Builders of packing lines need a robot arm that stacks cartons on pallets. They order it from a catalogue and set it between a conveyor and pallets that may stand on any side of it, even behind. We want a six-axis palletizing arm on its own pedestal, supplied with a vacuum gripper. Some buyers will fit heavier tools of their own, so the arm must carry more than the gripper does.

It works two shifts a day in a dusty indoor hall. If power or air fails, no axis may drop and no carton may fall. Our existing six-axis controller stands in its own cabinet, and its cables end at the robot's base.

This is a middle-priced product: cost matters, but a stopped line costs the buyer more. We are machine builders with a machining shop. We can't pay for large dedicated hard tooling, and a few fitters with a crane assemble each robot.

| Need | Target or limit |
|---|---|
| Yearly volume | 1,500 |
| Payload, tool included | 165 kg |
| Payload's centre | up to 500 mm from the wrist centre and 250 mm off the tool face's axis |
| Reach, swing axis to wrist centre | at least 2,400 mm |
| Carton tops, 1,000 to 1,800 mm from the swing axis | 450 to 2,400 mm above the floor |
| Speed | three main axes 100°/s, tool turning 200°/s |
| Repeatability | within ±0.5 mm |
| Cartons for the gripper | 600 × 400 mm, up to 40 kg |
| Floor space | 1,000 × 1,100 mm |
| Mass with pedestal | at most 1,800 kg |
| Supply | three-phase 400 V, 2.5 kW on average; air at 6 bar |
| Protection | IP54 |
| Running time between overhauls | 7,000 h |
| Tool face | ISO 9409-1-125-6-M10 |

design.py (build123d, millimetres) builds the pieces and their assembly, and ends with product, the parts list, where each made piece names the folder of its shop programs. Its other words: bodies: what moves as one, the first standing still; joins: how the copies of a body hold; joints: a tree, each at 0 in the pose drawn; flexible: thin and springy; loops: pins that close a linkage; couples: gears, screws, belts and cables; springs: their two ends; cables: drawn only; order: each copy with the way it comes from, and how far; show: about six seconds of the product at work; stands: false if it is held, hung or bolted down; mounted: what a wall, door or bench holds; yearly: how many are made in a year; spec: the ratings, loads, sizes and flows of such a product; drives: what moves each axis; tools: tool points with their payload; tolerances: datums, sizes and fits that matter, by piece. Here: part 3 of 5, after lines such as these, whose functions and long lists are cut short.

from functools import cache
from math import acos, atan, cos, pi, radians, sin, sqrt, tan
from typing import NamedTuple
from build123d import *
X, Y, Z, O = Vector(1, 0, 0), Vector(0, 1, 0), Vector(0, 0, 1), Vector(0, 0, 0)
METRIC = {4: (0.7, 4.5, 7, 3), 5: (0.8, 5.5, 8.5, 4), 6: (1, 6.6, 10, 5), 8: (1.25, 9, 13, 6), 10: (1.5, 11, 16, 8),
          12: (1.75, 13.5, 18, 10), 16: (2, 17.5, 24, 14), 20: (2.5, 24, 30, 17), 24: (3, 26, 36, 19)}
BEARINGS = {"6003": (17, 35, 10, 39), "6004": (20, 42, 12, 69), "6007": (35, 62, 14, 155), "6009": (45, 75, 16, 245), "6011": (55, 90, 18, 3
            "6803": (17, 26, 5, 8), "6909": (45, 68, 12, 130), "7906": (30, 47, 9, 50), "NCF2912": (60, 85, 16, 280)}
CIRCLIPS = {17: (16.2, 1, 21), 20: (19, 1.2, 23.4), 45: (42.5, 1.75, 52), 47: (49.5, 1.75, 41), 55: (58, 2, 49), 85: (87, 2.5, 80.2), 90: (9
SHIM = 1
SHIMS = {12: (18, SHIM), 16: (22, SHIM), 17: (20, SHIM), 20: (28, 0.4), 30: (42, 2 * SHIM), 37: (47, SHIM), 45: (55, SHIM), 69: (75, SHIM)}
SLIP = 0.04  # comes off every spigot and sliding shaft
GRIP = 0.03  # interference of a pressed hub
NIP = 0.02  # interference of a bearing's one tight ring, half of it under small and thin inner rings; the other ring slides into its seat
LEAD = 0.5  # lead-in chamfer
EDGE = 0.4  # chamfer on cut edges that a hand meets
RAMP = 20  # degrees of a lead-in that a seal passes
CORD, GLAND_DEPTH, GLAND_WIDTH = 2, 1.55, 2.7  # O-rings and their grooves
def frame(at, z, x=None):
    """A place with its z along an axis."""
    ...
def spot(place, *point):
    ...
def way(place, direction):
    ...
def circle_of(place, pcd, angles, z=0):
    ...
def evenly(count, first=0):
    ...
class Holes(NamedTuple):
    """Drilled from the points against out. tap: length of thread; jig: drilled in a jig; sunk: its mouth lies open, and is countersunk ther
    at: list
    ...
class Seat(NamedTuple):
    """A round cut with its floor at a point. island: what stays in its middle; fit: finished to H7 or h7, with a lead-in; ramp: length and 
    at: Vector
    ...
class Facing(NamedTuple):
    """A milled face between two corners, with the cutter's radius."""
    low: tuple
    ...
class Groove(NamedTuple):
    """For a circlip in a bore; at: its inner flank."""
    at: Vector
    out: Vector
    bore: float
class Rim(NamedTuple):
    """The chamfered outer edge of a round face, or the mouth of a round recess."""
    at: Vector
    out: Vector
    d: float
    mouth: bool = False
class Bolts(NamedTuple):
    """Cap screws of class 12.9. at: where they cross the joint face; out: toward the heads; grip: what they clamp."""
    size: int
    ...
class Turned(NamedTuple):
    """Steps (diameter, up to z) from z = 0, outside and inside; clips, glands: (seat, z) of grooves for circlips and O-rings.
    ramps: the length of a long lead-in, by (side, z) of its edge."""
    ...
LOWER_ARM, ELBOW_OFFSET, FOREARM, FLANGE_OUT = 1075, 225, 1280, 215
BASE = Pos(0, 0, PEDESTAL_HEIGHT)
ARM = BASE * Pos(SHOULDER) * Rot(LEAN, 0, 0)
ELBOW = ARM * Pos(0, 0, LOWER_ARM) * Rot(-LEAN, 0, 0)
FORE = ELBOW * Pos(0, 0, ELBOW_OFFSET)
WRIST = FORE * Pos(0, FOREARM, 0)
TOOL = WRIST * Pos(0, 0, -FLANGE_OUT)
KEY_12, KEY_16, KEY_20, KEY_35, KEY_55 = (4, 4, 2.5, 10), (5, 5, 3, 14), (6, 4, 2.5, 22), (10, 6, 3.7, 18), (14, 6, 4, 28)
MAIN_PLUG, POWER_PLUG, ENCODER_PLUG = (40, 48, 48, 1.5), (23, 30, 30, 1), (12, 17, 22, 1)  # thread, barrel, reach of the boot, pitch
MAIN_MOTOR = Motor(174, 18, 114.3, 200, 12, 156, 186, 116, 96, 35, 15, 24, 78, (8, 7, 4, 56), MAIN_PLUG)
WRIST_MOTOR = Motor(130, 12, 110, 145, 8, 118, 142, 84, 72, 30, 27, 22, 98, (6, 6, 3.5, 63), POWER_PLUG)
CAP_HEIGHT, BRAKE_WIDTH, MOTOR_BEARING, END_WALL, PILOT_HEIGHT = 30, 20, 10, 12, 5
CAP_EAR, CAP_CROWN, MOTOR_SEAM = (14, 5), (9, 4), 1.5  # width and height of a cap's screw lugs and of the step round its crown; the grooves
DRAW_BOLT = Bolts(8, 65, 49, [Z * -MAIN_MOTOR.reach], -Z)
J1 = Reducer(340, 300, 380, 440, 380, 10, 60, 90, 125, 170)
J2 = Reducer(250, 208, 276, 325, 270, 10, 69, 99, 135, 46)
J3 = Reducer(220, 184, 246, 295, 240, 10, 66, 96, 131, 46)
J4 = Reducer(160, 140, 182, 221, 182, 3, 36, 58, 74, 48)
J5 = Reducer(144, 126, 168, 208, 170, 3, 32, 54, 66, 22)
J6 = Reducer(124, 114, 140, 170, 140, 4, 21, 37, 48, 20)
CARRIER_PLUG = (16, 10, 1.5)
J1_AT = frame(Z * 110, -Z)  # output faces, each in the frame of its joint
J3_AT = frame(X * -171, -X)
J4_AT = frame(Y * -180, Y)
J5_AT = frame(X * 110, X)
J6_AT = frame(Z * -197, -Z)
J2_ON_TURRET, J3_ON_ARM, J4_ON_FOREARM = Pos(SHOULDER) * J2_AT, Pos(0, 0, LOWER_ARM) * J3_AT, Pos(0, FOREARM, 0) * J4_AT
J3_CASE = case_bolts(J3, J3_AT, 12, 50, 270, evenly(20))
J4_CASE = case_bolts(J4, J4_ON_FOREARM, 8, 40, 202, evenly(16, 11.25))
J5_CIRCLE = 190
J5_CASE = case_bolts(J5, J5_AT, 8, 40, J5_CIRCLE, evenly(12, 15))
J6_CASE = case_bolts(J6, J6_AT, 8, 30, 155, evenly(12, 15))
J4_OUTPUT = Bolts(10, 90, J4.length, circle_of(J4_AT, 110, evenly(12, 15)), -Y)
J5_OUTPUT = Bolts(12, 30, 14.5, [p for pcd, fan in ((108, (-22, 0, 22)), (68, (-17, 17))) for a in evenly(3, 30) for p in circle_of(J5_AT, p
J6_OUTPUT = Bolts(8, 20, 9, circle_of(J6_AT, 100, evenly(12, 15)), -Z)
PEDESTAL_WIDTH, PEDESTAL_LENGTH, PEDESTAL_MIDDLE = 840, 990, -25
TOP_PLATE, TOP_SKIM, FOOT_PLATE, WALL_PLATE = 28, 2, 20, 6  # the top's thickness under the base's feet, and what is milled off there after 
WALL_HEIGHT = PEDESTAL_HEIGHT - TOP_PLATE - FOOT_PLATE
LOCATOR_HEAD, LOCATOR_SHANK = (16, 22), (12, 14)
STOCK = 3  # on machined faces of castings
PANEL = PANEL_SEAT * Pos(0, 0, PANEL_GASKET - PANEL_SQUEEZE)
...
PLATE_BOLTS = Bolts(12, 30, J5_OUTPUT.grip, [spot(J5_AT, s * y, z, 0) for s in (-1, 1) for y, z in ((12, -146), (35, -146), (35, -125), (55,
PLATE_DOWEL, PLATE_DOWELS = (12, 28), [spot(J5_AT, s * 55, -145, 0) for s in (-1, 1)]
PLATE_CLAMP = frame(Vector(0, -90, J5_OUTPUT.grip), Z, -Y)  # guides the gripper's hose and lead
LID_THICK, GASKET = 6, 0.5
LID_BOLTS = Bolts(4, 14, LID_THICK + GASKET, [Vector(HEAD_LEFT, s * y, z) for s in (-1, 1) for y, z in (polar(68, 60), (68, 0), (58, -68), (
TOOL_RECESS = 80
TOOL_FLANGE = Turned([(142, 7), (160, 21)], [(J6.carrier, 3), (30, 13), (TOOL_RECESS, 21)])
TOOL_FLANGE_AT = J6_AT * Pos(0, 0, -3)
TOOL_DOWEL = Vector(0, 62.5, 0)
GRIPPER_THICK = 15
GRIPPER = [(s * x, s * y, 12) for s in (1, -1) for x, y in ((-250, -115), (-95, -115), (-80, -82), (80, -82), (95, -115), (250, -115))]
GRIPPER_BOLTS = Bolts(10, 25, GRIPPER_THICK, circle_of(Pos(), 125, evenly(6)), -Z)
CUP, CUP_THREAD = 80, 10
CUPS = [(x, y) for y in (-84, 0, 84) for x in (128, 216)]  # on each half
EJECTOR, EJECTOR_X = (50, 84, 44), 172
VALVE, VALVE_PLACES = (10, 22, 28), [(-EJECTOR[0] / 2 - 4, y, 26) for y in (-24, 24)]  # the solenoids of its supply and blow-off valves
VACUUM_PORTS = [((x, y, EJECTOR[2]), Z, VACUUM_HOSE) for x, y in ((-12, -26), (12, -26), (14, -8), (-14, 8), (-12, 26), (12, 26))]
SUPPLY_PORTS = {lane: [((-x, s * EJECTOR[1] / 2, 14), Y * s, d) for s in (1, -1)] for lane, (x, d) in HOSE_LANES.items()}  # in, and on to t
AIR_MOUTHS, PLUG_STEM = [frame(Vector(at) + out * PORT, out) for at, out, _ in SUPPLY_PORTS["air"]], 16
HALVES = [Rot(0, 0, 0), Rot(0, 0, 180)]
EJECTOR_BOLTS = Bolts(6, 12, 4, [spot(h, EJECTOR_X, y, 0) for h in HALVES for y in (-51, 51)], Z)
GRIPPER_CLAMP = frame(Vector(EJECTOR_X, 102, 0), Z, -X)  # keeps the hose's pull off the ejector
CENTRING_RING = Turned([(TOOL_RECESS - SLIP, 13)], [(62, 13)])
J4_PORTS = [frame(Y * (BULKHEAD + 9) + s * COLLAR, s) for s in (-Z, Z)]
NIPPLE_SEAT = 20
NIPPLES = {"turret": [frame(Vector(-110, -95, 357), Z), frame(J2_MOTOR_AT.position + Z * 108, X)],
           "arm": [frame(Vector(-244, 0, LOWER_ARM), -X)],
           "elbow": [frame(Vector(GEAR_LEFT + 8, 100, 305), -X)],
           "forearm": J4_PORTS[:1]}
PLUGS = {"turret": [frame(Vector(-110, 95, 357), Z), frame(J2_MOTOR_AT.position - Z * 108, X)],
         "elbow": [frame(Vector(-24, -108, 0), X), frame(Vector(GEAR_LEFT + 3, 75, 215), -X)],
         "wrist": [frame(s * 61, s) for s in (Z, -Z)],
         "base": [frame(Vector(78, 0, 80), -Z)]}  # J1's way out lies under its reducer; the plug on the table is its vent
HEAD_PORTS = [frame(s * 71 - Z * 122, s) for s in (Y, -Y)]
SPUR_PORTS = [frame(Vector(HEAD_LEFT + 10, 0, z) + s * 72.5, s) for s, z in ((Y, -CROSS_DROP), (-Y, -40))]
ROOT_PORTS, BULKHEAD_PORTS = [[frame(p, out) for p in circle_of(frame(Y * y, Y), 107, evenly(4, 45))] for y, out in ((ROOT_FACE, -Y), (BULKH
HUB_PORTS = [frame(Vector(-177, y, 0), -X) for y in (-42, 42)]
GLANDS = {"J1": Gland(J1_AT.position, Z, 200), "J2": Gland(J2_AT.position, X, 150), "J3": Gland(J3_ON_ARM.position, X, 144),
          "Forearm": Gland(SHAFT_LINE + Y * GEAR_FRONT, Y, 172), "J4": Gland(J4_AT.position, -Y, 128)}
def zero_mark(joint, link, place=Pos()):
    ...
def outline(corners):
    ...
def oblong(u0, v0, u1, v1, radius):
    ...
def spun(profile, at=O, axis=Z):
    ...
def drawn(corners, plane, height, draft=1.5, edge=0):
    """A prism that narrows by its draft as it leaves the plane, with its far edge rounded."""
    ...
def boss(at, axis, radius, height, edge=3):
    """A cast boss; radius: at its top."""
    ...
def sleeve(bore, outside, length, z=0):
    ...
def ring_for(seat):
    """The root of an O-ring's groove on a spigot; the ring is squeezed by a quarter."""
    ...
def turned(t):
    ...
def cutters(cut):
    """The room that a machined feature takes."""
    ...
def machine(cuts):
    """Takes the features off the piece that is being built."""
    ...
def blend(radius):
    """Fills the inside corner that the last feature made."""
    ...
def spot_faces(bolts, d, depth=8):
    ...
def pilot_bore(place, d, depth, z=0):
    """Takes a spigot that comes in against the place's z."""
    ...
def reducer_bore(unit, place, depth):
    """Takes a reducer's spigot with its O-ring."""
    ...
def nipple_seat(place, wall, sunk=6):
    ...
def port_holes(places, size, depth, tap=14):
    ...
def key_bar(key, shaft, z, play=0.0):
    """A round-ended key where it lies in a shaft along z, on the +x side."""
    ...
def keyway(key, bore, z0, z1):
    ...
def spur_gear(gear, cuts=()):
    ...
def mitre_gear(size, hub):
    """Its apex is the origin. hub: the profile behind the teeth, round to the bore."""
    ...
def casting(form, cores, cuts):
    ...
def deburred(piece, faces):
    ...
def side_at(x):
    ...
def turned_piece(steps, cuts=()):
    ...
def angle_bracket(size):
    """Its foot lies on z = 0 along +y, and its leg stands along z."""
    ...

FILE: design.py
# ================================================================ elbow housing
@cache
def elbow_form():
    parting, case = side_at(ELBOW_PARTING), oblong(GEAR_BACK - 6, GEAR_FLOOR - 1, GEAR_FRONT + 6, GEAR_TOP + 2, 14)
    with BuildPart() as form:
        add(drawn(case, parting, GEAR_RIGHT + 10 - ELBOW_PARTING, 1))
        extrude(Plane.XZ * outline([(-150, 0), (GEAR_RIGHT, 0), (GEAR_RIGHT, GEAR_TOP - 4, 85), (-150, GEAR_TOP + 2)]), -200, mode=Mode.INTERSECT)
        add(drawn(case, parting, GEAR_LEFT - ELBOW_PARTING, 2, 6))
        add(drawn(SIDE_PAD, side_at(GEAR_LEFT + 1), -4, 10, 2))
        add(spun(ELBOW_DISC, O, X))
        add(drawn(oblong(-90, -90, 90, 89, 14), side_at(-30), 21, 2))
        blend(5)
        for y in (GEAR_BACK + 10, GEAR_FRONT - 22):  # lifting ribs over the rounded shoulder
            loft([side_at(x) * outline(oblong(y - half, 280, y + half, top, 5)) for x, half, top in ((45, 13, 368), (112, 12, 366), (130, 11, 357), (137, 10, 340))], ruled=True)
        for p in JUNCTION_BOLTS.at:
            add(drawn(oblong(p.Y - 42, p.Z - 16, p.Y + 42, p.Z + 16, 14), side_at(GEAR_RIGHT - 2), 6 + STOCK, 5))
        y, rows = ELBOW_GUSSET
        loft([side_at(x) * outline(oblong(y - half, low, y + half, GEAR_FLOOR + 14, 5)) for x, half, low in rows], ruled=True)
        add([drawn(REAR_LUG, parting, height, 2, 3) for height in (-22, 9)])
        add([drawn(STOP_EAR, parting, height, 2, 3) for height in (J3_STOP_AT.position.X - STOCK - ELBOW_PARTING, 15)])
    return form.part


@cache
def elbow_cores():
    back, front = GEAR_ROOM_SPAN
    with BuildPart() as room:
        extrude(Plane.XZ.offset(-back) * outline(GEAR_ROOM), back - front)
        fillet(room.faces().filter_by(Axis.Y).edges(), 4)
        left, rear, ledge = FEED_LEDGE
        extrude(Plane.XZ.offset(-rear) * outline(oblong(left, ledge, 0, ELBOW_OFFSET, 6)), rear - front)
        recess, bore = SCREW_ROOM[0] / 2, ROOT_SPIGOT / 2 - STOCK
        add(spun([(0, front - 5), (recess, front - 5), (recess, SCREW_ROOM[1], 2), (bore, SCREW_ROOM[1]), (bore, 230), (0, 230)], SHAFT_LINE, Y))
        extrude(side_at(0) * outline(oblong(rear, GEAR_FLOOR, GEAR_FRONT, ledge, 8)), GEAR_RIGHT, both=True, mode=Mode.SUBTRACT)
    return [room.part, spun(ELBOW_BORE, O, X)]


ROOT_AT = frame(SHAFT_LINE + Y * GEAR_FRONT, Y)
# For a stop that narrows the range; they also hold it on the mill
ELBOW_HOLES = Holes(circle_of(frame(X * -120, X), 338, (135, 180, 225, 270, 315, 0)), -X, 6, 38, jig=True, sunk=True)
GUSSET_HOLES = Holes([Vector(x, ELBOW_GUSSET[0] + 11.4, z) for x, z in ((10, 40), (10, 70))], Y, 9, 26, jig=True, sunk=True)  # for a tool's hose bracket
ELBOW_CUTS = [
    ELBOW_HOLES,
    GUSSET_HOLES,
    Seat(spot(J3_AT, 0, 0, -J3.back), -X, J3.flange + 8, 70),  # clears the reducer's flange and the lower arm's hub
    reducer_bore(J3, J3_AT, 37),
    J3_CASE.tapped(),
    Seat(J3_STOP_AT.position, -X, 126, 5),
    pilot_bore(J3_STOP_AT, ELBOW_STOP_PIN[0], J3_STOP_SEAT),
    zero_mark("J3", 1),
    *nipple_seat(NIPPLES["elbow"][0], 13, 14),
    *[cut for at in PLUGS["elbow"] for cut in nipple_seat(at, 19, 3)],
    *[Rim(spot(at, 0, 0, deep), way(at, Z), NIPPLE_SEAT, mouth=True) for at, deep in zip([*NIPPLES["elbow"], *PLUGS["elbow"]], (11, 2, 3))],
    Facing((J3_MOTOR_AT.position.X, -190, -110), (J3_MOTOR_AT.position.X, 124, 89), X, 40, 5),
    Facing((GEAR_RIGHT + 4, 30, 20), (GEAR_RIGHT + 4, 166, 360), X, 40),
    pilot_bore(J3_MOTOR_AT, MAIN_MOTOR.pilot, 7),
    Seat(spot(J3_MOTOR_AT, 0, 0, -27), X, 62, 21),
    J3_MOTOR_BOLTS.tapped(),
    JUNCTION_BOLTS.tapped(),
    Seat(ROOT_AT.position, Y, 250, 45),
    pilot_bore(ROOT_AT, ROOT_SPIGOT, 23),
    GLANDS["Forearm"],
    Seat(SHAFT_LINE + Y * STACK_FLOOR, Y, 42, GEAR_ROOM_SPAN[0] - STACK_FLOOR, fit=True),
    FOREARM_BOLTS.seen_from(Pos(-SHAFT_LINE)).tapped(),
    Facing((-240, GEAR_BACK, 220), (240, GEAR_BACK, 400), -Y, 40),
    Facing((-5, GEAR_BACK, 45), (240, GEAR_BACK, 300), -Y, 40),
    *[cut for at in WRIST_MOTOR_AT.values() for cut in (pilot_bore(at, WRIST_MOTOR.pilot, 6), Seat(spot(at, 0, 0, -22), -Y, PINION_HOLE, 17))],
    WRIST_MOTOR_BOLTS.tapped(),
]
ELBOW_FACES = [(Y * GEAR_BACK, -Y), (J3_STOP_AT.position, -X), (X * ELBOW_DISC[0][1], -X), (X * (GEAR_RIGHT + 4), X)]  # their edges lie open


def milled_elbow():
    return casting(elbow_form(), elbow_cores(), ELBOW_CUTS)


def make_elbow_housing():
    return deburred(milled_elbow(), ELBOW_FACES)


ELBOW_BRACKET_CUTS = [JUNCTION_BOLTS.seen_from(ELBOW_BRACKET_AT).clear(from_face=True, jig=True), ELBOW_CLAMP_BOLTS.seen_from(ELBOW_BRACKET_AT).tapped(jig=True)]


def make_elbow_harness_bracket():
    with BuildPart() as bracket:
        add(angle_bracket(ELBOW_BRACKET))
        with BuildSketch(Plane.XZ):
            with Locations((0, LEAD_WINDOW[2])):
                RectangleRounded(*LEAD_WINDOW[:2], BRACKET_SHEET)
        extrude(amount=-BRACKET_SHEET, mode=Mode.SUBTRACT)
        machine(ELBOW_BRACKET_CUTS)
    return bracket.part


def make_end_pinion():
    return spur_gear(END_PINION)


def make_middle_pinion():
    return spur_gear(MIDDLE_PINION)


def make_rear_pinion():
    return spur_gear(REAR_PINION)


def make_wheel_spacer():
    return turned_piece(WHEEL_SPACER)


def make_j4_wheel():
    return spur_gear(J4_WHEEL)


def make_j5_wheel():
    return spur_gear(J5_WHEEL)


def make_j6_wheel():
    return spur_gear(J6_WHEEL)


# ================================================================ forearm
@cache
def forearm_form():
    with BuildPart() as form:
        add(spun(FOREARM_FORM, O, Y))
        for y in PADS:
            add(drawn(oblong(-PAD[0] / 2, y - PAD[1] / 2, PAD[0] / 2, y + PAD[1] / 2, 7), Plane.XY.offset(50), PAD_TOP - 50, 4, 2))
            blend(3)
        for at in HOSE_CLAMPS:
            add(boss(at.position + Z * 15, -Z, 12, 15, 2))
            blend(3)
    return form.part


def forearm_cores():
    return [spun(FOREARM_ROOM, O, Y)]


FLANGE_BACK = Seat(Y * (GEAR_FRONT + ROOT_THICK), Y, 290, 6, 198)
FLANGE_BACK_RIM = Rim(FLANGE_BACK.at, Y, ROOT_FLANGE)

FOREARM_CUTS = [
    *port_holes(ROOT_PORTS, 8, 38),
    *port_holes(BULKHEAD_PORTS, 8, 20, 18),
    *port_holes(J4_PORTS[:1], 6, 28),
    *port_holes(J4_PORTS[1:], 8, 28),
    Seat(Y * FOREARM_END, Y, 232, 5),
    reducer_bore(J4, J4_ON_FOREARM, 17),
    pilot_bore(frame(Y * BULKHEAD, Y), *INPUT_SEAL[1:]),
    J4_CASE.tapped(),
    Seat(Y * GEAR_FRONT, -Y, 256, GEAR_FRONT - ROOT_FACE, ROOT_SPIGOT - SLIP, fit=True),
    pilot_bore(frame(Y * ROOT_FACE, -Y), 90, ROOT_BEARING + BEARINGS["6011"][2] - ROOT_FACE),
    Groove(Y * ROOT_BEARING, -Y, 90),
    FOREARM_BOLTS.clear(from_face=True, past=2),
    Seat(Y * 195, -Y, 290, 31, ROOT_FLANGE),
    Rim(Y * GEAR_FRONT, -Y, ROOT_FLANGE),
    Rim(Y * FOREARM_END, Y, 2 * COLLAR),
    *[HOSE_CLAMP_BOLT.seen_from(at.inverse()).tapped(jig=True) for at in HOSE_CLAMPS],
    Holes([Vector(s * PAD_THREADS / 2, y, PAD_TOP) for y in PADS for s in (-1, 1)], Z, 8, 17, 13, jig=True, sunk=True),  # for a tool's equipment
    zero_mark("J4", 0),
]


def make_forearm():
    return casting(forearm_form(), forearm_cores(), [*FOREARM_CUTS, FLANGE_BACK, FLANGE_BACK_RIM])


def drive_tube(tube, cuts=()):
    with BuildPart() as shaft:
        add(sleeve(tube.bore, tube.outside, tube.end - tube.start))
        chamfer(shaft.edges().filter_by(GeomType.CIRCLE).group_by(SortBy.RADIUS)[-1], 0.3)
        for y in tube.keys:
            add(key_bar(tube.key, tube.outside, y - tube.start), mode=Mode.SUBTRACT)
        machine(cuts)
    return shaft.part


def make_j4_shaft():
    return drive_tube(J4_SHAFT)


FLATS_START = J5_SHAFT.end - J5_SHAFT.start - FLATS_LENGTH
J5_SHAFT_CUTS = [Facing((s * FLATS / 2, -35, FLATS_START), (s * FLATS / 2, 35, FLATS_START + 2 * FLATS_LENGTH), X * s, 10) for s in (1, -1)]


def shaft_neck(outside):
    """The (r, z) line from the J5 shaft's tip up its ramp to this diameter."""
    tip, r, slope = J5_SHAFT.end - J5_SHAFT.start, (SHAFT_NECK[0] - SLIP) / 2, tan(radians(RAMP))
    return [(r - SHAFT_NOSE * slope, tip), (r, tip - SHAFT_NOSE), (r, tip - SHAFT_NECK[1]), (outside / 2, tip - SHAFT_NECK[1] - (outside / 2 - r) / slope)]


def make_j5_shaft():
    neck = shaft_neck(J5_SHAFT.outside + 2)
    with BuildPart() as shaft:
        add(drive_tube(J5_SHAFT, J5_SHAFT_CUTS))
        add(spun([*neck, (neck[-1][0], neck[0][1])]), mode=Mode.SUBTRACT)
    return shaft.part


def make_j6_shaft():
    with BuildPart() as shaft:
        add(drive_tube(J6_SHAFT))
        with BuildSketch(Plane.XY.offset(J6_SHAFT.end - J6_SHAFT.start)):
            RegularPolygon(HEXAGON / 2 + 0.05, 6, major_radius=False)
        extrude(amount=-HEXAGON_DEPTH, mode=Mode.SUBTRACT)
    return shaft.part


# ================================================================ wrist
@cache
def wrist_form():
    with BuildPart() as form:
        add(spun(BARREL, O, X))
        extrude(Plane.XZ * outline([(59.8, 0), (57.5, 110), (70, 110), (70, -110), (57.5, -110)]), 110, both=True, mode=Mode.SUBTRACT)  # draft on the joint faces
        add(spun(NECK, O, Y))
        blend(5)
        extrude(Plane.YZ * outline([(-183.5, 0), (-181.5, 90), (-198, 90), (-198, -90), (-181.5, -90)]), 90, both=True, mode=Mode.SUBTRACT)
    return form.part


@cache
def wrist_cores():
    with BuildPart() as core:
        add(spun(BARREL_ROOM, O, X))
        add(spun(NECK_ROOM, O, Y))
    return [core.part]


def cross_shaft_bore(z, mouth, inner):
    """For a pair of 7906 bearings between a shoulder and a circlip; the mitre gear passes the shoulder."""
    return [Seat(Vector(inner, 0, z), -X, 44, inner - mouth), Seat(Vector(-38, 0, z), -X, 47, -38 - mouth, fit=True), Groove(Vector(-CROSS_START - CROSS_CLIP, 0, z), -X, 47)]


# For screws that push the reducer off its seat; they also hold it on the mill
WRIST_HOLES = Holes(circle_of(J5_AT, J5_CIRCLE, (60, 120, 240, 300), STOCK - J5.back), X, 8, 29, 26, jig=True)
WRIST_CUTS = [
    WRIST_HOLES,
    Seat(spot(J5_AT, 0, 0, -J5.back), X, 2 * BARREL_RIM + 6, 5),
    reducer_bore(J5, J5_AT, 13),
    J5_CASE.tapped(through=20),
    Seat(X * TRUNNION_END, -X, 82, 8),
    Seat(X * TRACK_END, -X, 104, TRACK_END - TRUNNION_END, 60 - NIP / 2, fit=True),
    Seat(X * BARREL_FACE, -X, 140, BARREL_FACE - TRACK_END, HEAD_SEAL[0], fit=True, ramp=TRACK_RAMP),
    *cross_shaft_bore(0, TRUNNION_END, -35),
    Seat(J4_AT.position, -Y, 152, 5),
    Seat(Y * -68, -Y, 68, J5_PINION_BEARING - SHIM - 68, fit=True),
    pilot_bore(frame(J4_AT.position, -Y), 75, -J4_AT.position.Y - J5_PINION_BEARING + SHIM),
    Holes(J4_OUTPUT.at, -Y, J4_OUTPUT.size, 21, 18.5),
    GLANDS["J4"],
    Facing((12, -50, BARREL_RIM - 1), (82, 50, BARREL_RIM - 1), Z, 10),
    zero_mark("J4", 1),
    zero_mark("J5", 0),
    *[cut for at in PLUGS["wrist"] for cut in nipple_seat(at, 11, 4)],
]


def make_wrist_body():
    return casting(wrist_form(), wrist_cores(), WRIST_CUTS)


def foot_section(x, half, under):
    top = HEAD_BOTTOM + 13 + (HEAD_BOTTOM - under)
    return side_at(x) * outline([(-half, under), (half, under), (half, top), (half - 22, top + 17), (22 - half, top + 17), (-half, top)])


@cache
def head_form():
    parting = side_at(HEAD_PARTING)
    with BuildPart() as form:
        add(drawn(LEG, parting, HEAD_LEFT - STOCK - HEAD_PARTING, 1))
        add(drawn(LEG, parting, LEG_INSIDE - HEAD_PARTING, 2, 3))
        add(drawn(HEAD_BLOCK, parting, 90, 1))
        add(drawn(HEAD_STEP, parting, J5_AT.position.X + STOCK - HEAD_PARTING, 1))
        add(drawn(HEAD_CROWN, parting, 83, 1))
        loft([foot_section(*row) for row in HEAD_FOOT], ruled=True)
        for z, radius, floor in GEAR_POCKETS:
            add(spun([(0, floor - 2), (radius - STOCK, floor - 2), (radius - 2, HEAD_LEFT - 5), (0, HEAD_LEFT - 5)], Z * z, X), mode=Mode.SUBTRACT)
        add(drawn(oblong(-16, -80, 16, -40, 4), side_at(HEAD_LEFT - 5), GEAR_POCKETS[0][2] - HEAD_LEFT + 3, 2), mode=Mode.SUBTRACT)
        add(spun([(0, HEAD_LEFT), (39, HEAD_LEFT), (36.5, HEAD_PARTING), (37, LEG_INSIDE + 1), (0, LEG_INSIDE + 1)], O, X), mode=Mode.SUBTRACT)
        add(drawn(oblong(-22, -131, 22, -90, 10), side_at(J5_AT.position.X + 5), -47, 3, 4), mode=Mode.SUBTRACT)
    return form.part


def head_cores():
    return [spun(HEAD_ROOM)]


HEAD_CUTS = [
    Facing((HEAD_LEFT, -100, -260), (HEAD_LEFT, 100, 165), -X, 40),
    *[Seat(Vector(floor, 0, z), -X, 2 * radius, floor - HEAD_LEFT + 1) for z, radius, floor in GEAR_POCKETS],
    Seat(X * (LEG_INSIDE + 2), -X, HEAD_SEAL[1], LEG_INSIDE + 2 - HEAD_BEARING, fit=True),
    Seat(X * HEAD_BEARING, -X, 85 - GRIP, HEAD_BEARING - GEAR_POCKETS[0][2], fit=True),
    Groove(X * (HEAD_BEARING - BEARINGS["NCF2912"][2]), -X, 85),
    *cross_shaft_bore(-CROSS_DROP, LEG_FLOOR, -9),
    LID_BOLTS.tapped(),
    Facing((J5_AT.position.X, -165, -190), (J5_AT.position.X, 165, -60), X, 40),
    PLATE_BOLTS.tapped(),
    Holes(PLATE_DOWELS, X, PLATE_DOWEL[0], PLATE_DOWEL[1] / 2 + 2, ream=True),
    Facing((-200, -120, HEAD_BOTTOM), (205, 120, HEAD_BOTTOM), -Z, 40),
    reducer_bore(J6, J6_AT, 12),
    J6_CASE.tapped(),
    *port_holes(HEAD_PORTS, 8, 49),
    *port_holes(SPUR_PORTS, 8, 34),
    zero_mark("J6", 0),
]
HEAD_FACES = [(Z * HEAD_BOTTOM, -Z)]  # its edges lie open, and are broken on the mill


def make_wrist_head():
    return casting(head_form(), head_cores(), HEAD_CUTS)


PLATE_CUTS = [
    J5_OUTPUT.seen_from(J5_AT).clear(),
    PLATE_BOLTS.seen_from(J5_AT).clear(),
    Holes([Z * J5_OUTPUT.grip], Z, PLATE_PILOT[0], 18, ream=True),
    Holes([spot(J5_AT.inverse(), p) + Z * J5_OUTPUT.grip for p in PLATE_DOWELS], Z, PLATE_DOWEL[0], 18, ream=True),
    HOSE_CLAMP_BOLT.seen_from(PLATE_CLAMP.inverse()).tapped(through=15),
    zero_mark("J5", 1, J5_AT),
]


def make_side_plate():
    with BuildPart() as plate:
        extrude(outline(PLATE), J5_OUTPUT.grip)
        machine(PLATE_CUTS)
    return plate.part


@cache
def lid_form():
    with BuildPart() as form:
        add(drawn([(y * 73 / 72, z + (z > 0), r) for y, z, r in PLATE], side_at(HEAD_LEFT + 2), -LID_THICK - 2, 2))
        add(spun([(0, 0), (61, 0), (60, 12, 2), (52, 12), (50, 9), (0, 9)], X * HEAD_LEFT, -X))
    return form.part


LID_CUTS = [Facing((HEAD_LEFT, -100, -260), (HEAD_LEFT, 100, 165), X, 40), LID_BOLTS.clear(from_face=True)]


def make_gear_cover():
    return casting(lid_form(), [], LID_CUTS)


def make_cover_gasket():
    with BuildPart() as gasket:
        with BuildSketch():
            add(outline(PLATE))
            for z, radius, _ in GEAR_POCKETS:
                with Locations((0, z)):
                    Circle(radius, mode=Mode.SUBTRACT)
            with Locations(*[(p.Y, p.Z) for p in LID_BOLTS.at]):
                Circle(METRIC[LID_BOLTS.size][1] / 2, mode=Mode.SUBTRACT)
        extrude(amount=GASKET)
    return gasket.part


def make_cross_shaft():
    with BuildPart() as shaft:
        add(turned(CROSS_SHAFT))
        for key, d, z in zip((KEY_12, KEY_20), (12, 20 + NIP / 2), CROSS_KEYS):
            add(key_bar(key, d, z), mode=Mode.SUBTRACT)
        machine(CROSS_CUTS)
    return shaft.part


def make_cross_spacer():
    return turned_piece(CROSS_SPACER)


def make_upper_gear():
    return spur_gear(UPPER_GEAR, SPUR_CUTS)


def make_lower_gear():
    return spur_gear(LOWER_GEAR, SPUR_CUTS)


def make_j5_spacer():
    return turned_piece(J5_SPACER)


def make_j6_spacer():
    return turned_piece(J6_SPACER)


FLANGE_FROM_TOOL = Pos(0, 0, FLANGE_OUT) * TOOL_FLANGE_AT
FLANGE_CUTS = [
    spot_faces(J6_OUTPUT.seen_from(TOOL_FLANGE_AT), 14, 9),
    J6_OUTPUT.seen_from(TOOL_FLANGE_AT).clear(),
    Holes(GRIPPER_BOLTS.seen_from(FLANGE_FROM_TOOL).at, Z, GRIPPER_BOLTS.size, 14.5, 12),
    zero_mark("J6", 1, TOOL_FLANGE_AT),
    Holes([spot(FLANGE_FROM_TOOL.inverse(), TOOL_DOWEL)], Z, 10, 11.5, ream=True),
]


def make_tool_flange():
    return turned_piece(TOOL_FLANGE, FLANGE_CUTS)


# ================================================================ gripper
GRIPPER_BORE = 40
GRIPPER_CUTS = [
    Rim(Z * -GRIPPER_THICK, -Z, GRIPPER_BORE, mouth=True),
    pilot_bore(Pos(), TOOL_RECESS, 5.2),
    Holes([TOOL_DOWEL], Z, 10, 11.5, ream=True),
    Holes([spot(h, x, y, 0) for h in HALVES for x, y in CUPS], Z, CUP_THREAD, 21, 18, jig=True),
    EJECTOR_BOLTS.tapped(through=GRIPPER_THICK, jig=True),
    HOSE_CLAMP_BOLT.seen_from(GRIPPER_CLAMP.inverse()).tapped(through=GRIPPER_THICK, jig=True),
]


def gripper_blank():
    with BuildSketch() as blank:
        add(outline(GRIPPER))
        Circle(GRIPPER_BORE / 2, mode=Mode.SUBTRACT)
        with Locations(*GRIPPER_BOLTS.at):
            Circle(METRIC[GRIPPER_BOLTS.size][1] / 2, mode=Mode.SUBTRACT)
    return blank.face()


def make_gripper_plate():
    with BuildPart() as plate:
        extrude(gripper_blank(), GRIPPER_THICK, dir=-Z)
        chamfer([e for face in plate.faces().filter_by(Axis.Z) for e in face.outer_wire().edges()], EDGE)
        machine(GRIPPER_CUTS)
    return plate.part


def make_centring_ring():
    return turned_piece(CENTRING_RING)


def coil(size):
    with BuildPart() as spring:
        add(sleeve(size.outside - 2 * size.wire, size.outside, size.head - size.foot - (SPAN - SHORTEST)))
    return spring.part


def make_outer_spring():
    return coil(OUTER_SPRING)


def make_inner_spring():
    return coil(INNER_SPRING)


# ================================================================ bought: servo motors
SOCKET_HEIGHT = 12


def brake_z(m):
    return m.length - END_WALL - BRAKE_WIDTH


def face_ring(m):
    return round(m.pilot) + 6


def power_socket(m, boot=Z):
    return frame(Vector(m.body / 2, 0, m.length - 30), X, boot)


def encoder_socket(m, boot=Z):
    return frame(Vector(m.cap / 2, 0, m.length + CAP_HEIGHT / 2 - 2), X, boot)


def shaft_end_bolt(m):
    return Bolts(8, 20, 3.5, [Z * -m.reach], -Z)


def cap_bolts(m):
    return Bolts(4, 10, CAP_EAR[1], circle_of(Pos(0, 0, m.length), m.cap + 10, evenly(4, 45)), Z)


def cap_screws(m, places):
    bolts = cap_bolts(m)
    return [at * Pos(p) * cap_screw(bolts.size, bolts.length) for at in places for p in bolts.heads()]


def motor_housing(m):
    with BuildPart() as housing:
        with BuildSketch():
            RectangleRounded(m.square, m.square, 12)
            with PolarLocations(m.pcd / 2, 4, 45):
                Circle(METRIC[m.screw][1] / 2, mode=Mode.SUBTRACT)
        extrude(amount=m.plate)
        with BuildSketch():
            RegularPolygon(m.body / 2, 8, major_radius=False, rotation=22.5)
        extrude(amount=m.length)
        with BuildSketch(Plane.XY.offset(m.plate + 24), Plane.XY.offset(m.length - 56)):
            RegularPolygon(m.body / 2 + 1, 8, major_radius=False, rotation=22.5)
            RegularPolygon(m.body / 2 - 1, 8, major_radius=False, rotation=22.5, mode=Mode.SUBTRACT)
        extrude(amount=MOTOR_SEAM, mode=Mode.SUBTRACT)
        add(Pos(0, 0, -PILOT_HEIGHT) * turned(Turned([(m.pilot - SLIP, PILOT_HEIGHT + 1)])))
        add(power_socket(m) * sleeve(0, m.plug[0], SOCKET_HEIGHT))
        add(sleeve(face_ring(m), face_ring(m) + 2 * GLAND_WIDTH, GLAND_DEPTH), mode=Mode.SUBTRACT)
        add(sleeve(0, m.body - 10, m.length - 2 * END_WALL, END_WALL), mode=Mode.SUBTRACT)
        add(sleeve(0, m.journal + 25, m.length - 4, 2), mode=Mode.SUBTRACT)
        add(sleeve(0, m.journal + 0.1, m.length + 20, -10), mode=Mode.SUBTRACT)
        machine([cap_bolts(m).tapped()])
    return housing.part


def motor_stator(m):
    return sleeve(m.rotor + 1.5, m.body - 10, brake_z(m) - END_WALL, END_WALL)


def motor_brake(m):
    return sleeve(m.journal + 6.2, m.body - 10, BRAKE_WIDTH, brake_z(m))


def motor_bearing(m):
    return sleeve(m.journal + 0.05, m.journal + 24.95, MOTOR_BEARING - 0.05)


def motor_bearing_places(m, place):
    return [place * Pos(0, 0, z) for z in (2, m.length - END_WALL + 0.05)]


def motor_rotor(m):
    j, e, r, back = m.journal / 2, (m.end - SLIP) / 2, m.rotor / 2, m.length - END_WALL
    with BuildPart() as rotor:
        add(spun([(0, -m.reach), (e - LEAD, -m.reach), (e, LEAD - m.reach), (e, -m.shoulder), (j, -m.shoulder), (j, END_WALL), (j + 3, END_WALL), (j + 3, END_WALL + 4),
                  (r, END_WALL + 4), (r, brake_z(m) - 4), (j + 3, brake_z(m) - 4), (j + 3, back), (j, back), (j, m.length - 1), (6, m.length - 1), (6, m.length + 12), (0, m.length + 12)]))
        add(key_bar(m.key, m.end, -(m.reach + m.shoulder) / 2, 0.02))
        machine([shaft_end_bolt(m).tapped()])
    return rotor.part


def motor_encoder(m):
    return sleeve(12.2, m.cap - 24, 15, m.length)


def encoder_board(m):
    return sleeve(0, m.cap - 16, 1.6, m.length + 15)


def motor_cap(m):
    with BuildPart() as cap:
        for across_flats, height in ((m.cap, CAP_HEIGHT - CAP_CROWN[1]), (m.cap - 2 * CAP_CROWN[0], CAP_HEIGHT)):
            with BuildSketch(Plane.XY.offset(m.length)):
                RegularPolygon(across_flats / 2, 8, major_radius=False, rotation=22.5)
                fillet(vertices(), m.cap / 4)
            extrude(amount=height)
            fillet(cap.edges().group_by(Axis.Z)[-1], 2)
        with BuildSketch(Plane.XY.offset(m.length)):
            for p in cap_bolts(m).at[:2]:
                SlotCenterPoint((0, 0), (p.X, p.Y), CAP_EAR[0])
        extrude(amount=CAP_EAR[1])
        machine([cap_bolts(m).clear()])
        add(encoder_socket(m) * sleeve(0, ENCODER_PLUG[0], SOCKET_HEIGHT))
        add(sleeve(0, m.cap - 8, CAP_HEIGHT - CAP_CROWN[1] - 3, m.length), mode=Mode.SUBTRACT)
    return cap.part


def plug_outlet(size):
    return frame(Vector(size[2], 0, SOCKET_HEIGHT + size[1] / 2), X)


def angled_plug(size):
    thread, barrel, reach, _ = size
    with BuildPart() as plug:
        add(spun([(thread / 2, 0), (barrel / 2, 0), (barrel / 2, SOCKET_HEIGHT + barrel, 2), (0, SOCKET_HEIGHT + barrel), (0, SOCKET_HEIGHT + 1), (thread / 2, SOCKET_HEIGHT + 1)]))
        add(plug_outlet(size) * sleeve(0, 0.66 * barrel, reach, -reach))
    return plug.part


# ================================================================ bought: cycloidal reducers, with their main bearings and lip seal
def main_bearing_zs(u):
    """Backs of the two bearings, and their width."""
    width = round(u.length / 7)
    return -round(0.3 * u.length) - width, 4 - u.length, width


def spigot_ring(u):
    return ring_for(u.spigot)


def reducer_seal(u):
    return sleeve(u.carrier - SLIP, (u.carrier + u.body) / 2, 6, -u.nose - 7)


def reducer_bearing(u):
    return sleeve(u.core + 0.05, u.carrier + 0.2, main_bearing_zs(u)[2])


def reducer_case(u, bolts):
    front, rear, width = main_bearing_zs(u)
    with BuildPart() as case:
        add(Pos(0, 0, -u.length) * turned(Turned([(u.spigot - SLIP, u.length - u.back), (u.flange, u.length - u.front), (u.body, u.length - u.nose)],
                                                 [(u.carrier + 0.2, u.length - u.nose)])))
        add(sleeve(u.core + 4, u.carrier + 1, front - rear - width, rear + width))
        add([reducer_seal(u), sleeve(spigot_ring(u), u.spigot, GLAND_WIDTH, -u.back - 5 - GLAND_WIDTH / 2)], mode=Mode.SUBTRACT)
        machine([bolts.clear()])
    return case.part


def input_collar(u, play=0.0):
    return sleeve(u.input - 2, u.input + 8 + play, 6 + play, -0.6 * u.length - play / 2)


def reducer_carrier(u, holes, hollow=False, pilot=None, collar=True):
    front, rear, width = main_bearing_zs(u)
    r, core = (u.carrier - SLIP) / 2, u.core / 2
    with BuildPart() as carrier:
        add(spun([(0, 0), (r - LEAD, 0), (r, -LEAD), (r, front + width + 0.03), (core, front + width + 0.03), (core, rear - 0.03), (r, rear - 0.03), (r, -u.length), (0, -u.length)]))
        add(sleeve(0, u.input + 0.1, u.length if hollow else 0.75 * u.length + 2, -u.length), mode=Mode.SUBTRACT)
        if collar:
            add(input_collar(u, 0.1), mode=Mode.SUBTRACT)
        if pilot:
            add(pilot)
        if not hollow:
            Cylinder(CARRIER_PLUG[0] / 2, u.length, mode=Mode.SUBTRACT)
        machine([holes])
    return carrier.part


def reducer_input(u, tail, adds=(), takes=()):
    with BuildPart() as shaft:
        add(sleeve(0, u.input, tail - 0.25 * u.length, -tail))
        add([input_collar(u), *adds])
        for room in takes:
            add(room, mode=Mode.SUBTRACT)
    return shaft.part


def swing_input():
    seat = CENTRE_GEAR_AT.position.Z - J1_AT.position.Z
    return reducer_input(J1, seat, [sleeve(0, CENTRE_GEAR.blank.inside[0][0] - SLIP, 8, -seat - 8)],
                         [sleeve(0, 106, 200, -200), cutters(CENTRE_GEAR_BOLTS.seen_from(J1_AT).tapped())])


def motor_input(u):
    """The reducer's input gear, which goes in on the motor's shaft; z as on the motor."""
    m, end = MAIN_MOTOR, MAIN_MOTOR.reach + DRAW_BOLT.grip
    with BuildPart() as gear:
        add(Pos(0, 0, -end) * turned(Turned([(u.input, end - m.shoulder)], [(METRIC[DRAW_BOLT.size][1], DRAW_BOLT.grip - 1), (m.end, end - m.shoulder)], ramps={(1, 0): 4})))
        add(keyway(m.key, m.end, -m.reach - 1, 0), mode=Mode.SUBTRACT)
    return gear.part


def roll_input():
    """Its tail runs in the bulkhead's seal and takes the J4 shaft, which is centred in it before the key enters."""
    floor, tail, bore = J4_SHAFT.end + SOCKET_PLAY - J4_ON_FOREARM.position.Y, INPUT_SEAL[0] / 2, (J4_SHAFT.outside + SLIP) / 2
    mouth = floor - 40
    socket = spun([(0, -J4.length - 1), (tail, -J4.length - 1), (tail, mouth + 4), (tail - 1.5, mouth), (0, mouth)])
    room = spun([(0, floor), (bore, floor), (bore, mouth + SOCKET_LEAD), (bore + SOCKET_LEAD, mouth), (0, mouth)])
    return reducer_input(J4, J4.length + 2, [socket], [sleeve(0, 38, 120, -120), room, sleeve(0, *TUBE_SEAL[1:], floor), keyway(KEY_55, J4_SHAFT.outside, mouth, floor)])


def stub_key(hub, key):
    return -hub - key[3] / 2 - 1


def stub_input(u, hub, d, key):
    """hub: where its mitre gear begins, a shim away from the shoulder."""
    return reducer_input(u, hub - SHIM, [sleeve(0, d, key[3] + 2 + SHIM, -hub - key[3] - 2)], [key_bar(key, d, stub_key(hub, key))])


# ================================================================ bought: lapped mitre gears
def large_mitre_pinion():
    """The round mouth of its socket centres the J5 shaft before the flats meet."""
    shank, socket, front, rear = (BEARINGS["6009"][0] + NIP / 2) / 2, SHAFT_NECK[0] / 2, BEARINGS["6003"][1] / 2, BEARINGS["6803"][1] / 2
    floor, mouth = FOREARM - J5_SHAFT.end - SOCKET_PLAY, 175
    with BuildPart() as pinion:
        add(mitre_gear(LARGE_MITRE, [(26, 38), (26, 72), (shank, 72), (shank, mouth), (socket + SOCKET_LEAD, mouth), (socket, mouth - SOCKET_LEAD), (socket, floor),
                                     (rear + 0.3, floor), (rear + 0.3, 66), (rear, 65), (rear, 60), (11.75, 60),
                                     (11.75, J6_PINION_SEAT + 1), (front - 2, J6_PINION_SEAT + 1), (front - 2, J6_PINION_SEAT), (front, J6_PINION_SEAT)]))
        with Locations(*[(s * (FLATS + SLIP + 4) / 2, 0, floor + FLATS_LENGTH / 2) for s in (1, -1)]):
            Box(4, 19, FLATS_LENGTH)
        add(sleeve(CIRCLIPS[45][0], 47, CIRCLIPS[45][1] + 0.1, J5_PINION_CLIP), mode=Mode.SUBTRACT)
    return pinion.part


def small_mitre_pinion():
    shank = (BEARINGS["6003"][0] + NIP / 2) / 2
    with BuildPart() as pinion:
        add(mitre_gear(SMALL_MITRE, [(16.5, 23.5), (10.5, 23.5), (10.5, J6_PINION_BEARING - SHIM), (shank, J6_PINION_BEARING - SHIM), (shank, 75.5), (0, 75.5)]))
        add(sleeve(CIRCLIPS[17][0], 19, CIRCLIPS[17][1] + 0.1, J6_PINION_CLIP), mode=Mode.SUBTRACT)
        with BuildSketch(Plane.XY.offset(75.5)):
            RegularPolygon(HEXAGON / 2, 6, major_radius=False)
        extrude(amount=HEXAGON_DEPTH - 4)
        add(spun([(0, 0), (HEXAGON / 2 - 0.1, 0), (HEXAGON / 2 - 0.1, 6), (2.5, 12), (0, 12)], Z * (75.5 + HEXAGON_DEPTH - 4)))  # a nose that picks up the tube
    return pinion.part


def mitre_wheel(size, hub, key):
    with BuildPart() as wheel:
        add(mitre_gear(size, hub))
        add(keyway(key, 2 * hub[-1][0], 0, 50), mode=Mode.SUBTRACT)
    return wheel.part


# ================================================================ bought: standard parts
@cache
def cap_screw(size, length):
    _, _, head, key = METRIC[size]
    with BuildPart() as screw:
        add(spun([(0, -length), (size / 2 - 0.5, -length), (size / 2, 0.5 - length), (size / 2, 0), (head / 2, 0), (head / 2, 0.9 * size), (0.44 * head, size), (0, size)]))
        with BuildSketch(Plane.XY.offset(size)):
            RegularPolygon(key / 2, 6, major_radius=False)
        extrude(amount=-0.55 * size, mode=Mode.SUBTRACT)
    return screw.part


def screws(use):
    return [place * frame(p, b.out) * cap_screw(b.size, b.length) for place, b in SCREWS[use] for p in b.heads()]


@cache
def bearing_ring(size, outer):
    bore, outside, width, _ = BEARINGS[size]
    race, track = bore + 0.32 * (outside - bore), bore + 0.7 * (outside - bore)
    with BuildPart() as ring:
        if outer:
            add(turned(Turned([(outside, width)], [(race + 0.1, width)])))
            add(sleeve(0, track + 0.1, width / 2 + 0.1, width / 4 - 0.05), mode=Mode.SUBTRACT)
        else:
            add([turned(Turned([(race, width)], [(bore, width)])), sleeve(race - 1, track, width / 2, width / 4)])
    return ring.part


def o_ring(bore, cord=CORD):
    with BuildPart() as ring:
        Torus((bore + cord) / 2, cord / 2)
    return ring.part


def bush(bore, outside, length):
    """Sold oversize for an H7 bore."""
    return sleeve(bore, outside + 2 * GRIP, length)


def swivel_ring(outer):
    """Of a spherical plain bearing, about its middle."""
    with BuildPart() as ring:
        if outer:
            add(Pos(0, 0, -SWIVEL[1] / 2) * turned(Turned([SWIVEL])))
            Sphere(SWIVEL_BALL[0] / 2 + 0.05, mode=Mode.SUBTRACT)
        else:
            Sphere(SWIVEL_BALL[0] / 2)
            add(Pos(0, 0, -SWIVEL_BALL[1] / 2) * turned(Turned([(SWIVEL[0], SWIVEL_BALL[1])], [(PIN, SWIVEL_BALL[1])])), mode=Mode.INTERSECT)
    return ring.part


def buffer(pin, size):
    return sleeve(pin[0] - 0.6, *size, pin[1] - size[1])


def locating_pin(width):
    """width: across its flats."""
    (head, height), (shank, depth) = LOCATOR_HEAD, LOCATOR_SHANK
    r, s = (head - NIP) / 2, (shank + NIP) / 2
    with BuildPart() as pin:
        add(spun([(0, -depth), (s - LEAD, -depth), (s, LEAD - depth), (s, 0), (r, 0), (r, height - 5), (r - 1.5, height), (0, height)]))
        Box(width, 2 * head, 4 * height, mode=Mode.INTERSECT)
    return pin.part

def power_inlet(x):
    along, bolts = POWER_SOCKETS[x], SOCKET_BOLTS[x]
    with BuildPart() as socket:
        for length, width, height in ((along + 10, 43, bolts.grip - PANEL_SIZE[2]), (along - 10, 43, 28), (along - SOCKET_CUT[1] - 1, SOCKET_CUT[0] - 1, -16)):
            with BuildSketch():
                RectangleRounded(length, width, 3)
            extrude(amount=height)
        with BuildSketch(Plane.XY.offset(28)):
            RectangleRounded(along - 18, 35, 2)
        extrude(amount=-14, mode=Mode.SUBTRACT)
        machine([bolts.seen_from(PANEL * Pos(x, 0, PANEL_SIZE[2])).clear()])
    return socket.part


def power_hood(x):
    """Behind the plate, on the socket's own screws."""
    along, glands = POWER_SOCKETS[x], [(u, v, RELIEF_LANES[lead][1]) for lead, (inlet, u, v) in HOOD_PORTS.items() if inlet == x]
    with BuildPart() as hood:
        for length, width, depth, mode in ((along + 10, 43, 14, Mode.ADD), (along - 10, 43, SOCKET_HOOD, Mode.ADD), (along - 16, 37, SOCKET_HOOD - 3, Mode.SUBTRACT)):
            with BuildSketch():
                RectangleRounded(length, width, 3)
            extrude(amount=-depth, mode=mode)
        for u, v, d in glands:
            with BuildSketch(Plane.XY.offset(-SOCKET_HOOD)):
                with Locations((u, v)):
                    RegularPolygon(d / 2 + 5, 6, major_radius=False)
            extrude(amount=-GLAND_LENGTH)
        machine([hood_bolts(x).tapped()])
    return hood.part


def hood_bolts(x):
    return SOCKET_BOLTS[x].seen_from(PANEL * Pos(x, 0, 0))


def signal_hood():
    """Screws onto the socket, behind its nut."""
    r, end = INLET_THREAD / 2, -SOCKET_HOOD - GLAND_LENGTH
    return spun([(r, -5), (r + 2.5, -5), (r + 2.5, -SOCKET_HOOD, 2), (17, -SOCKET_HOOD), (17, end, 2), (0, end), (0, 3 - SOCKET_HOOD), (r, 3 - SOCKET_HOOD)])


def shaft_seal(shaft, bore, width):
    """As it is when free: the lip is smaller than the shaft, and the rim larger than the bore."""
    lip, heel, rim = shaft / 2 - 1.1, shaft / 2 + 2, bore / 2 + 0.15
    return spun([(heel, 0), (rim, 0), (rim, width), (heel, width), (lip, 0.55 * width), (lip, 0.45 * width)])


def circlip(seat):
    groove, thick, edge = CIRCLIPS[seat]
    with BuildPart() as clip:
        add(sleeve(min(groove, edge), max(groove, edge), thick, 0.05))
        with Locations((-seat / 2, 0)):
            Box(seat / 2, seat / 8, 10, mode=Mode.SUBTRACT)
    return clip.part


def fitting(thread, stud, flats, collar, body):
    """A stud toward -z under a hexagon; body: the turned profile above it."""
    with BuildPart() as piece:
        with BuildSketch():
            RegularPolygon(flats / 2, 6, major_radius=False)
        extrude(amount=collar)
        add(spun([(0, -stud), (thread / 2, -stud), (thread / 2, 1), *body]))
    return piece.part


def flush_plug(size, length):
    with BuildPart() as plug:
        add(Pos(0, 0, -length) * turned(Turned([(size, length)])))
        with BuildSketch():
            RegularPolygon(size / 4, 6, major_radius=False)
        extrude(amount=-min(size, length) / 2, mode=Mode.SUBTRACT)
    return plug.part


def bored(piece, d):
    with BuildPart() as hollow:
        add(piece)
        Cylinder(d / 2, 200, mode=Mode.SUBTRACT)
    return hollow.part


def nut(thread, flats, height):
    with BuildPart() as piece:
        with BuildSketch():
            RegularPolygon(flats / 2, 6, major_radius=False)
            Circle(thread / 2, mode=Mode.SUBTRACT)
        extrude(amount=height)
    return piece.part


def lugged_box(size, bolts, ports=(), rooms=()):
    """A case that is screwed down by two lugs."""
    lug = bolts.heads()[0]
    with BuildPart() as case:
        Box(*size, align=(Align.CENTER, Align.CENTER, Align.MIN))
        fillet(case.edges().filter_by(Axis.Z) + case.edges().group_by(Axis.Z)[-1], 4)
        with BuildSketch():
            SlotCenterPoint((0, 0), (lug.X, lug.Y), 2.4 * bolts.size)
        extrude(amount=lug.Z)
        machine([bolts.clear()])
        for at, out, d in ports:
            add(frame(Vector(at), out) * sleeve(0, d + 5, PORT + 1, -1))
        for room in rooms:
            add(room, mode=Mode.SUBTRACT)
    return case.part


CELL_PLACES = [frame(Vector(28 * k - 42, -CELL[1] / 2, BATTERY_BOX[2] / 2), Y) for k in range(4)]
BATTERY_PORT = (O, -Z, BATTERY_LEAD)  # a gland that reaches through the plate


def battery_box():
    wire_way = [Pos(0, 0, 4) * Box(100, 13, 4), sleeve(0, BATTERY_LEAD, PORT + 3, -PORT)]
    return lugged_box(BATTERY_BOX, BATTERY_BOLTS.seen_from(BASE.inverse() * BATTERY), [BATTERY_PORT], placed(CELL_PLACES, sleeve(0, CELL[0] + 0.2, CELL[1])) + wire_way)


def ejector():
    lugs = EJECTOR_BOLTS._replace(at=EJECTOR_BOLTS.at[:2]).seen_from(Pos(EJECTOR_X, 0, 0))
    sockets = [at * sleeve(0, LANES["air"][1] - 0.1, PLUG_STEM, -PLUG_STEM) for at in AIR_MOUTHS]
    with BuildPart() as unit:
        add(lugged_box(EJECTOR, lugs, VACUUM_PORTS + SUPPLY_PORTS["air"] + SUPPLY_PORTS["signal"], sockets))
        with Locations(*VALVE_PLACES):
            Box(*VALVE)
    return unit.part


def lane_height(size):
    return size[2] - min(size[2], CLAMP[2]) / 2


def block_clamp(size, lanes, bolts):
    with BuildPart() as clamp:
        Box(*size, align=(Align.CENTER, Align.CENTER, Align.MIN))
        fillet(clamp.edges().filter_by(Axis.Z), 4)
        add([frame(Vector(x, -20, lane_height(size)), Y) * sleeve(0, d, 40) for x, d in lanes], mode=Mode.SUBTRACT)
        machine([bolts.clear()])
    return clamp.part


def grommet():
    with BuildPart() as plug:
        with BuildSketch():
            Circle(GROMMET[0] / 2 + 0.2)
            for x, d in (LANES["power"], LANES["signal"]):
                with Locations((x, 0)):
                    Circle(d / 2, mode=Mode.SUBTRACT)
        extrude(amount=GROMMET[1])
    return plug.part


def transit():
    with BuildPart() as clamp:
        with BuildSketch():
            Circle(TRANSIT[0] / 2 + 0.3)
            for lane, at in TRANSIT_LANES.items():
                with Locations(at):
                    Circle(RELIEF_LANES[lane][1] / 2, mode=Mode.SUBTRACT)
        extrude(amount=TRANSIT[1])
        with BuildSketch(Plane.XY.offset(TRANSIT[1])):
            with PolarLocations(TRANSIT[0] / 2 - 12, 4):
                RegularPolygon(5, 6, major_radius=False)
        extrude(amount=4)
    return clamp.part


# ================================================================ places
def on_shafts(y, out=Y):
    return FORE * frame(Y * y, out)


def in_neck(behind):
    return WRIST * frame(Y * -behind, -Y)


def in_mesh(joint, y, out):
    """On a wrist motor's axis, turned so that the pinion's teeth lie in the wheel's gaps."""
    angle, (pinion, wheel) = MOTOR_ANGLES[joint], TEETH[joint]
    turn = angle + 180 + (180 + angle * wheel) / pinion
    return ELBOW * frame(WRIST_MOTOR_AT[joint].position + Y * (y - GEAR_BACK), out, across(1, turn))


MAIN_MOTORS = [BASE * J1_MOTOR_AT * Rot(0, 0, -90), BASE * J2_MOTOR_AT, ELBOW * J3_MOTOR_AT]
MAIN_ROTORS = [BASE * J1_MOTOR_AT * Rot(0, 0, 180 / SWING_PINION.teeth), BASE * frame(J2_MOTOR_AT.position, X), ELBOW * J3_MOTOR_AT]
WRIST_MOTORS = [ELBOW * at for at in WRIST_MOTOR_AT.values()]
WRIST_ROTORS = [in_mesh(j, GEAR_BACK, -Y) for j in MOTOR_ANGLES]
PINION_SPAN = (GEAR_BACK + WRIST_MOTOR.shoulder, GEAR_BACK + WRIST_MOTOR.reach + 1)
SHAFT_ENDS = [(MAIN_MOTOR, MAIN_ROTORS[0]), *[(WRIST_MOTOR, at) for at in WRIST_ROTORS]]
MOTORS = [*[(MAIN_MOTOR, at) for at in MAIN_MOTORS], *[(WRIST_MOTOR, at) for at in WRIST_MOTORS]]
POWER_PLUGS = [at * power_socket(m, boot) for (m, at), boot in zip(MOTORS, (-Y, Y, Y, Z, -Z, -Z))]  # boot: the way that the lead leaves
ENCODER_PLUGS = [at * encoder_socket(m, boot) for (m, at), boot in zip(MOTORS, (-Y, Y, Y, Y, -Y, Y))]
REDUCERS = {"J1": (J1, BASE * J1_AT), "J2": (J2, BASE * J2_ON_TURRET), "J3": (J3, ELBOW * J3_AT), "J4": (J4, WRIST * J4_AT), "J5": (J5, WRIST * J5_AT), "J6": (J6, WRIST * J6_AT)}
CROSS = [WRIST * at * Pos(0, 0, CROSS_START) for at in CROSS_AT]
HALF_TOOTH = Rot(0, 0, 180 / LARGE_MITRE[1])
BEARING_PLACES = {"6004": [on_shafts(y) for y in INNER_BEARINGS], "6007": [on_shafts(MIDDLE_BEARING)], "6011": [on_shafts(ROOT_BEARING)],
                  "6009": [in_neck(J5_PINION_BEARING)], "6909": [in_neck(72)], "6003": [in_neck(J6_PINION_BEARING)], "6803": [in_neck(60)],
                  "7906": [at * Pos(0, 0, z) for at in CROSS for z in CROSS_BEARINGS], "NCF2912": [WRIST * frame(X * HEAD_BEARING, -X)]}
SMALL_MITRES = [WRIST * at for at in (*CROSS_AT, frame(Z * -CROSS_DROP, -Z))]
SHIM_PLACES = {12: [at * Pos(0, 0, MITRE_BACKS[1]) for at in SMALL_MITRES], 16: [WRIST * frame(X * MITRE_BACKS[0], X)],
               17: [in_neck(J6_PINION_BEARING - SHIM), in_neck(J6_PINION_CLIP - SHIM)], 20: [at * Pos(0, 0, CROSS_SHAFT.clips[0][1] - SHIMS[20][1]) for at in CROSS],
               30: [on_shafts(STACK_FLOOR)], 37: [at * Pos(0, 0, CROSS_CLIP - SHIM) for at in CROSS],
               45: [in_neck(J5_PINION_CLIP - SHIM)], 69: [in_neck(J5_PINION_BEARING - SHIM), in_neck(J5_PINION_CLIP - SHIM)]}
EYE_AT = ROD_AT * frame(Vector(-EYE_WIDTH / 2, 0, SHORTEST), X, Z)
SWIVELS = [*[BALANCER * frame(s * (TRUNNION - SWIVEL_SEAT + SWIVEL[1] / 2), s) for s in (X, -X)], EYE_AT * Pos(0, 0, EYE_WIDTH / 2)]
STOP_PINS = [BASE * Pos(STOP_PIN_AT), BASE * J2_STOP_AT * Pos(0, 0, -J2_STOP_SEAT), ELBOW * J3_STOP_AT * Pos(0, 0, -J3_STOP_SEAT)]
CLAMPS = [BASE * TURRET_CLAMP, *[ARM * at for at in (*ARM_CLAMPS, LOOP_CLAMP)]]
HOSE_GUIDES = [*[FORE * at for at in HOSE_CLAMPS], WRIST * J5_AT * PLATE_CLAMP, TOOL * GRIPPER_CLAMP]
INLETS = {x: BASE * PANEL * Pos(x, 0, PANEL_SIZE[2]) for x in (ARM_POWER_IN, MAIN_POWER_IN, SIGNAL_IN, AIR_IN)}
BATTERY = BASE * PANEL * Pos(BATTERY_AT, 0, PANEL_SIZE[2])
EJECTORS = [TOOL * h * Pos(EJECTOR_X, 0, 0) for h in HALVES]
CUP_PLACES = [TOOL * h * Pos(x, y, 0) for h in HALVES for x, y in CUPS]
LINKS = {"base": BASE, "turret": BASE, "arm": ARM, "elbow": ELBOW, "forearm": FORE, "wrist": WRIST}
FLUSH_PLUGS = [*[WRIST * at for at in HEAD_PORTS + SPUR_PORTS], *[FORE * at for at in ROOT_PORTS + J4_PORTS[1:]], *[ARM * at for at in HUB_PORTS],
               *[FORE * at for at in BULKHEAD_PORTS]]
CARRIER_MOUTHS = {"J5": PLATE_PILOT[1], "J6": 0}  # beyond the output face
WALL_MIDDLE = Vector(0, PEDESTAL_MIDDLE, FOOT_PLATE + WALL_HEIGHT / 2)
RIGHT_WALL, LEFT_WALL = [frame(WALL_MIDDLE + s * PEDESTAL_WIDTH / 2, -s) for s in (X, -X)]
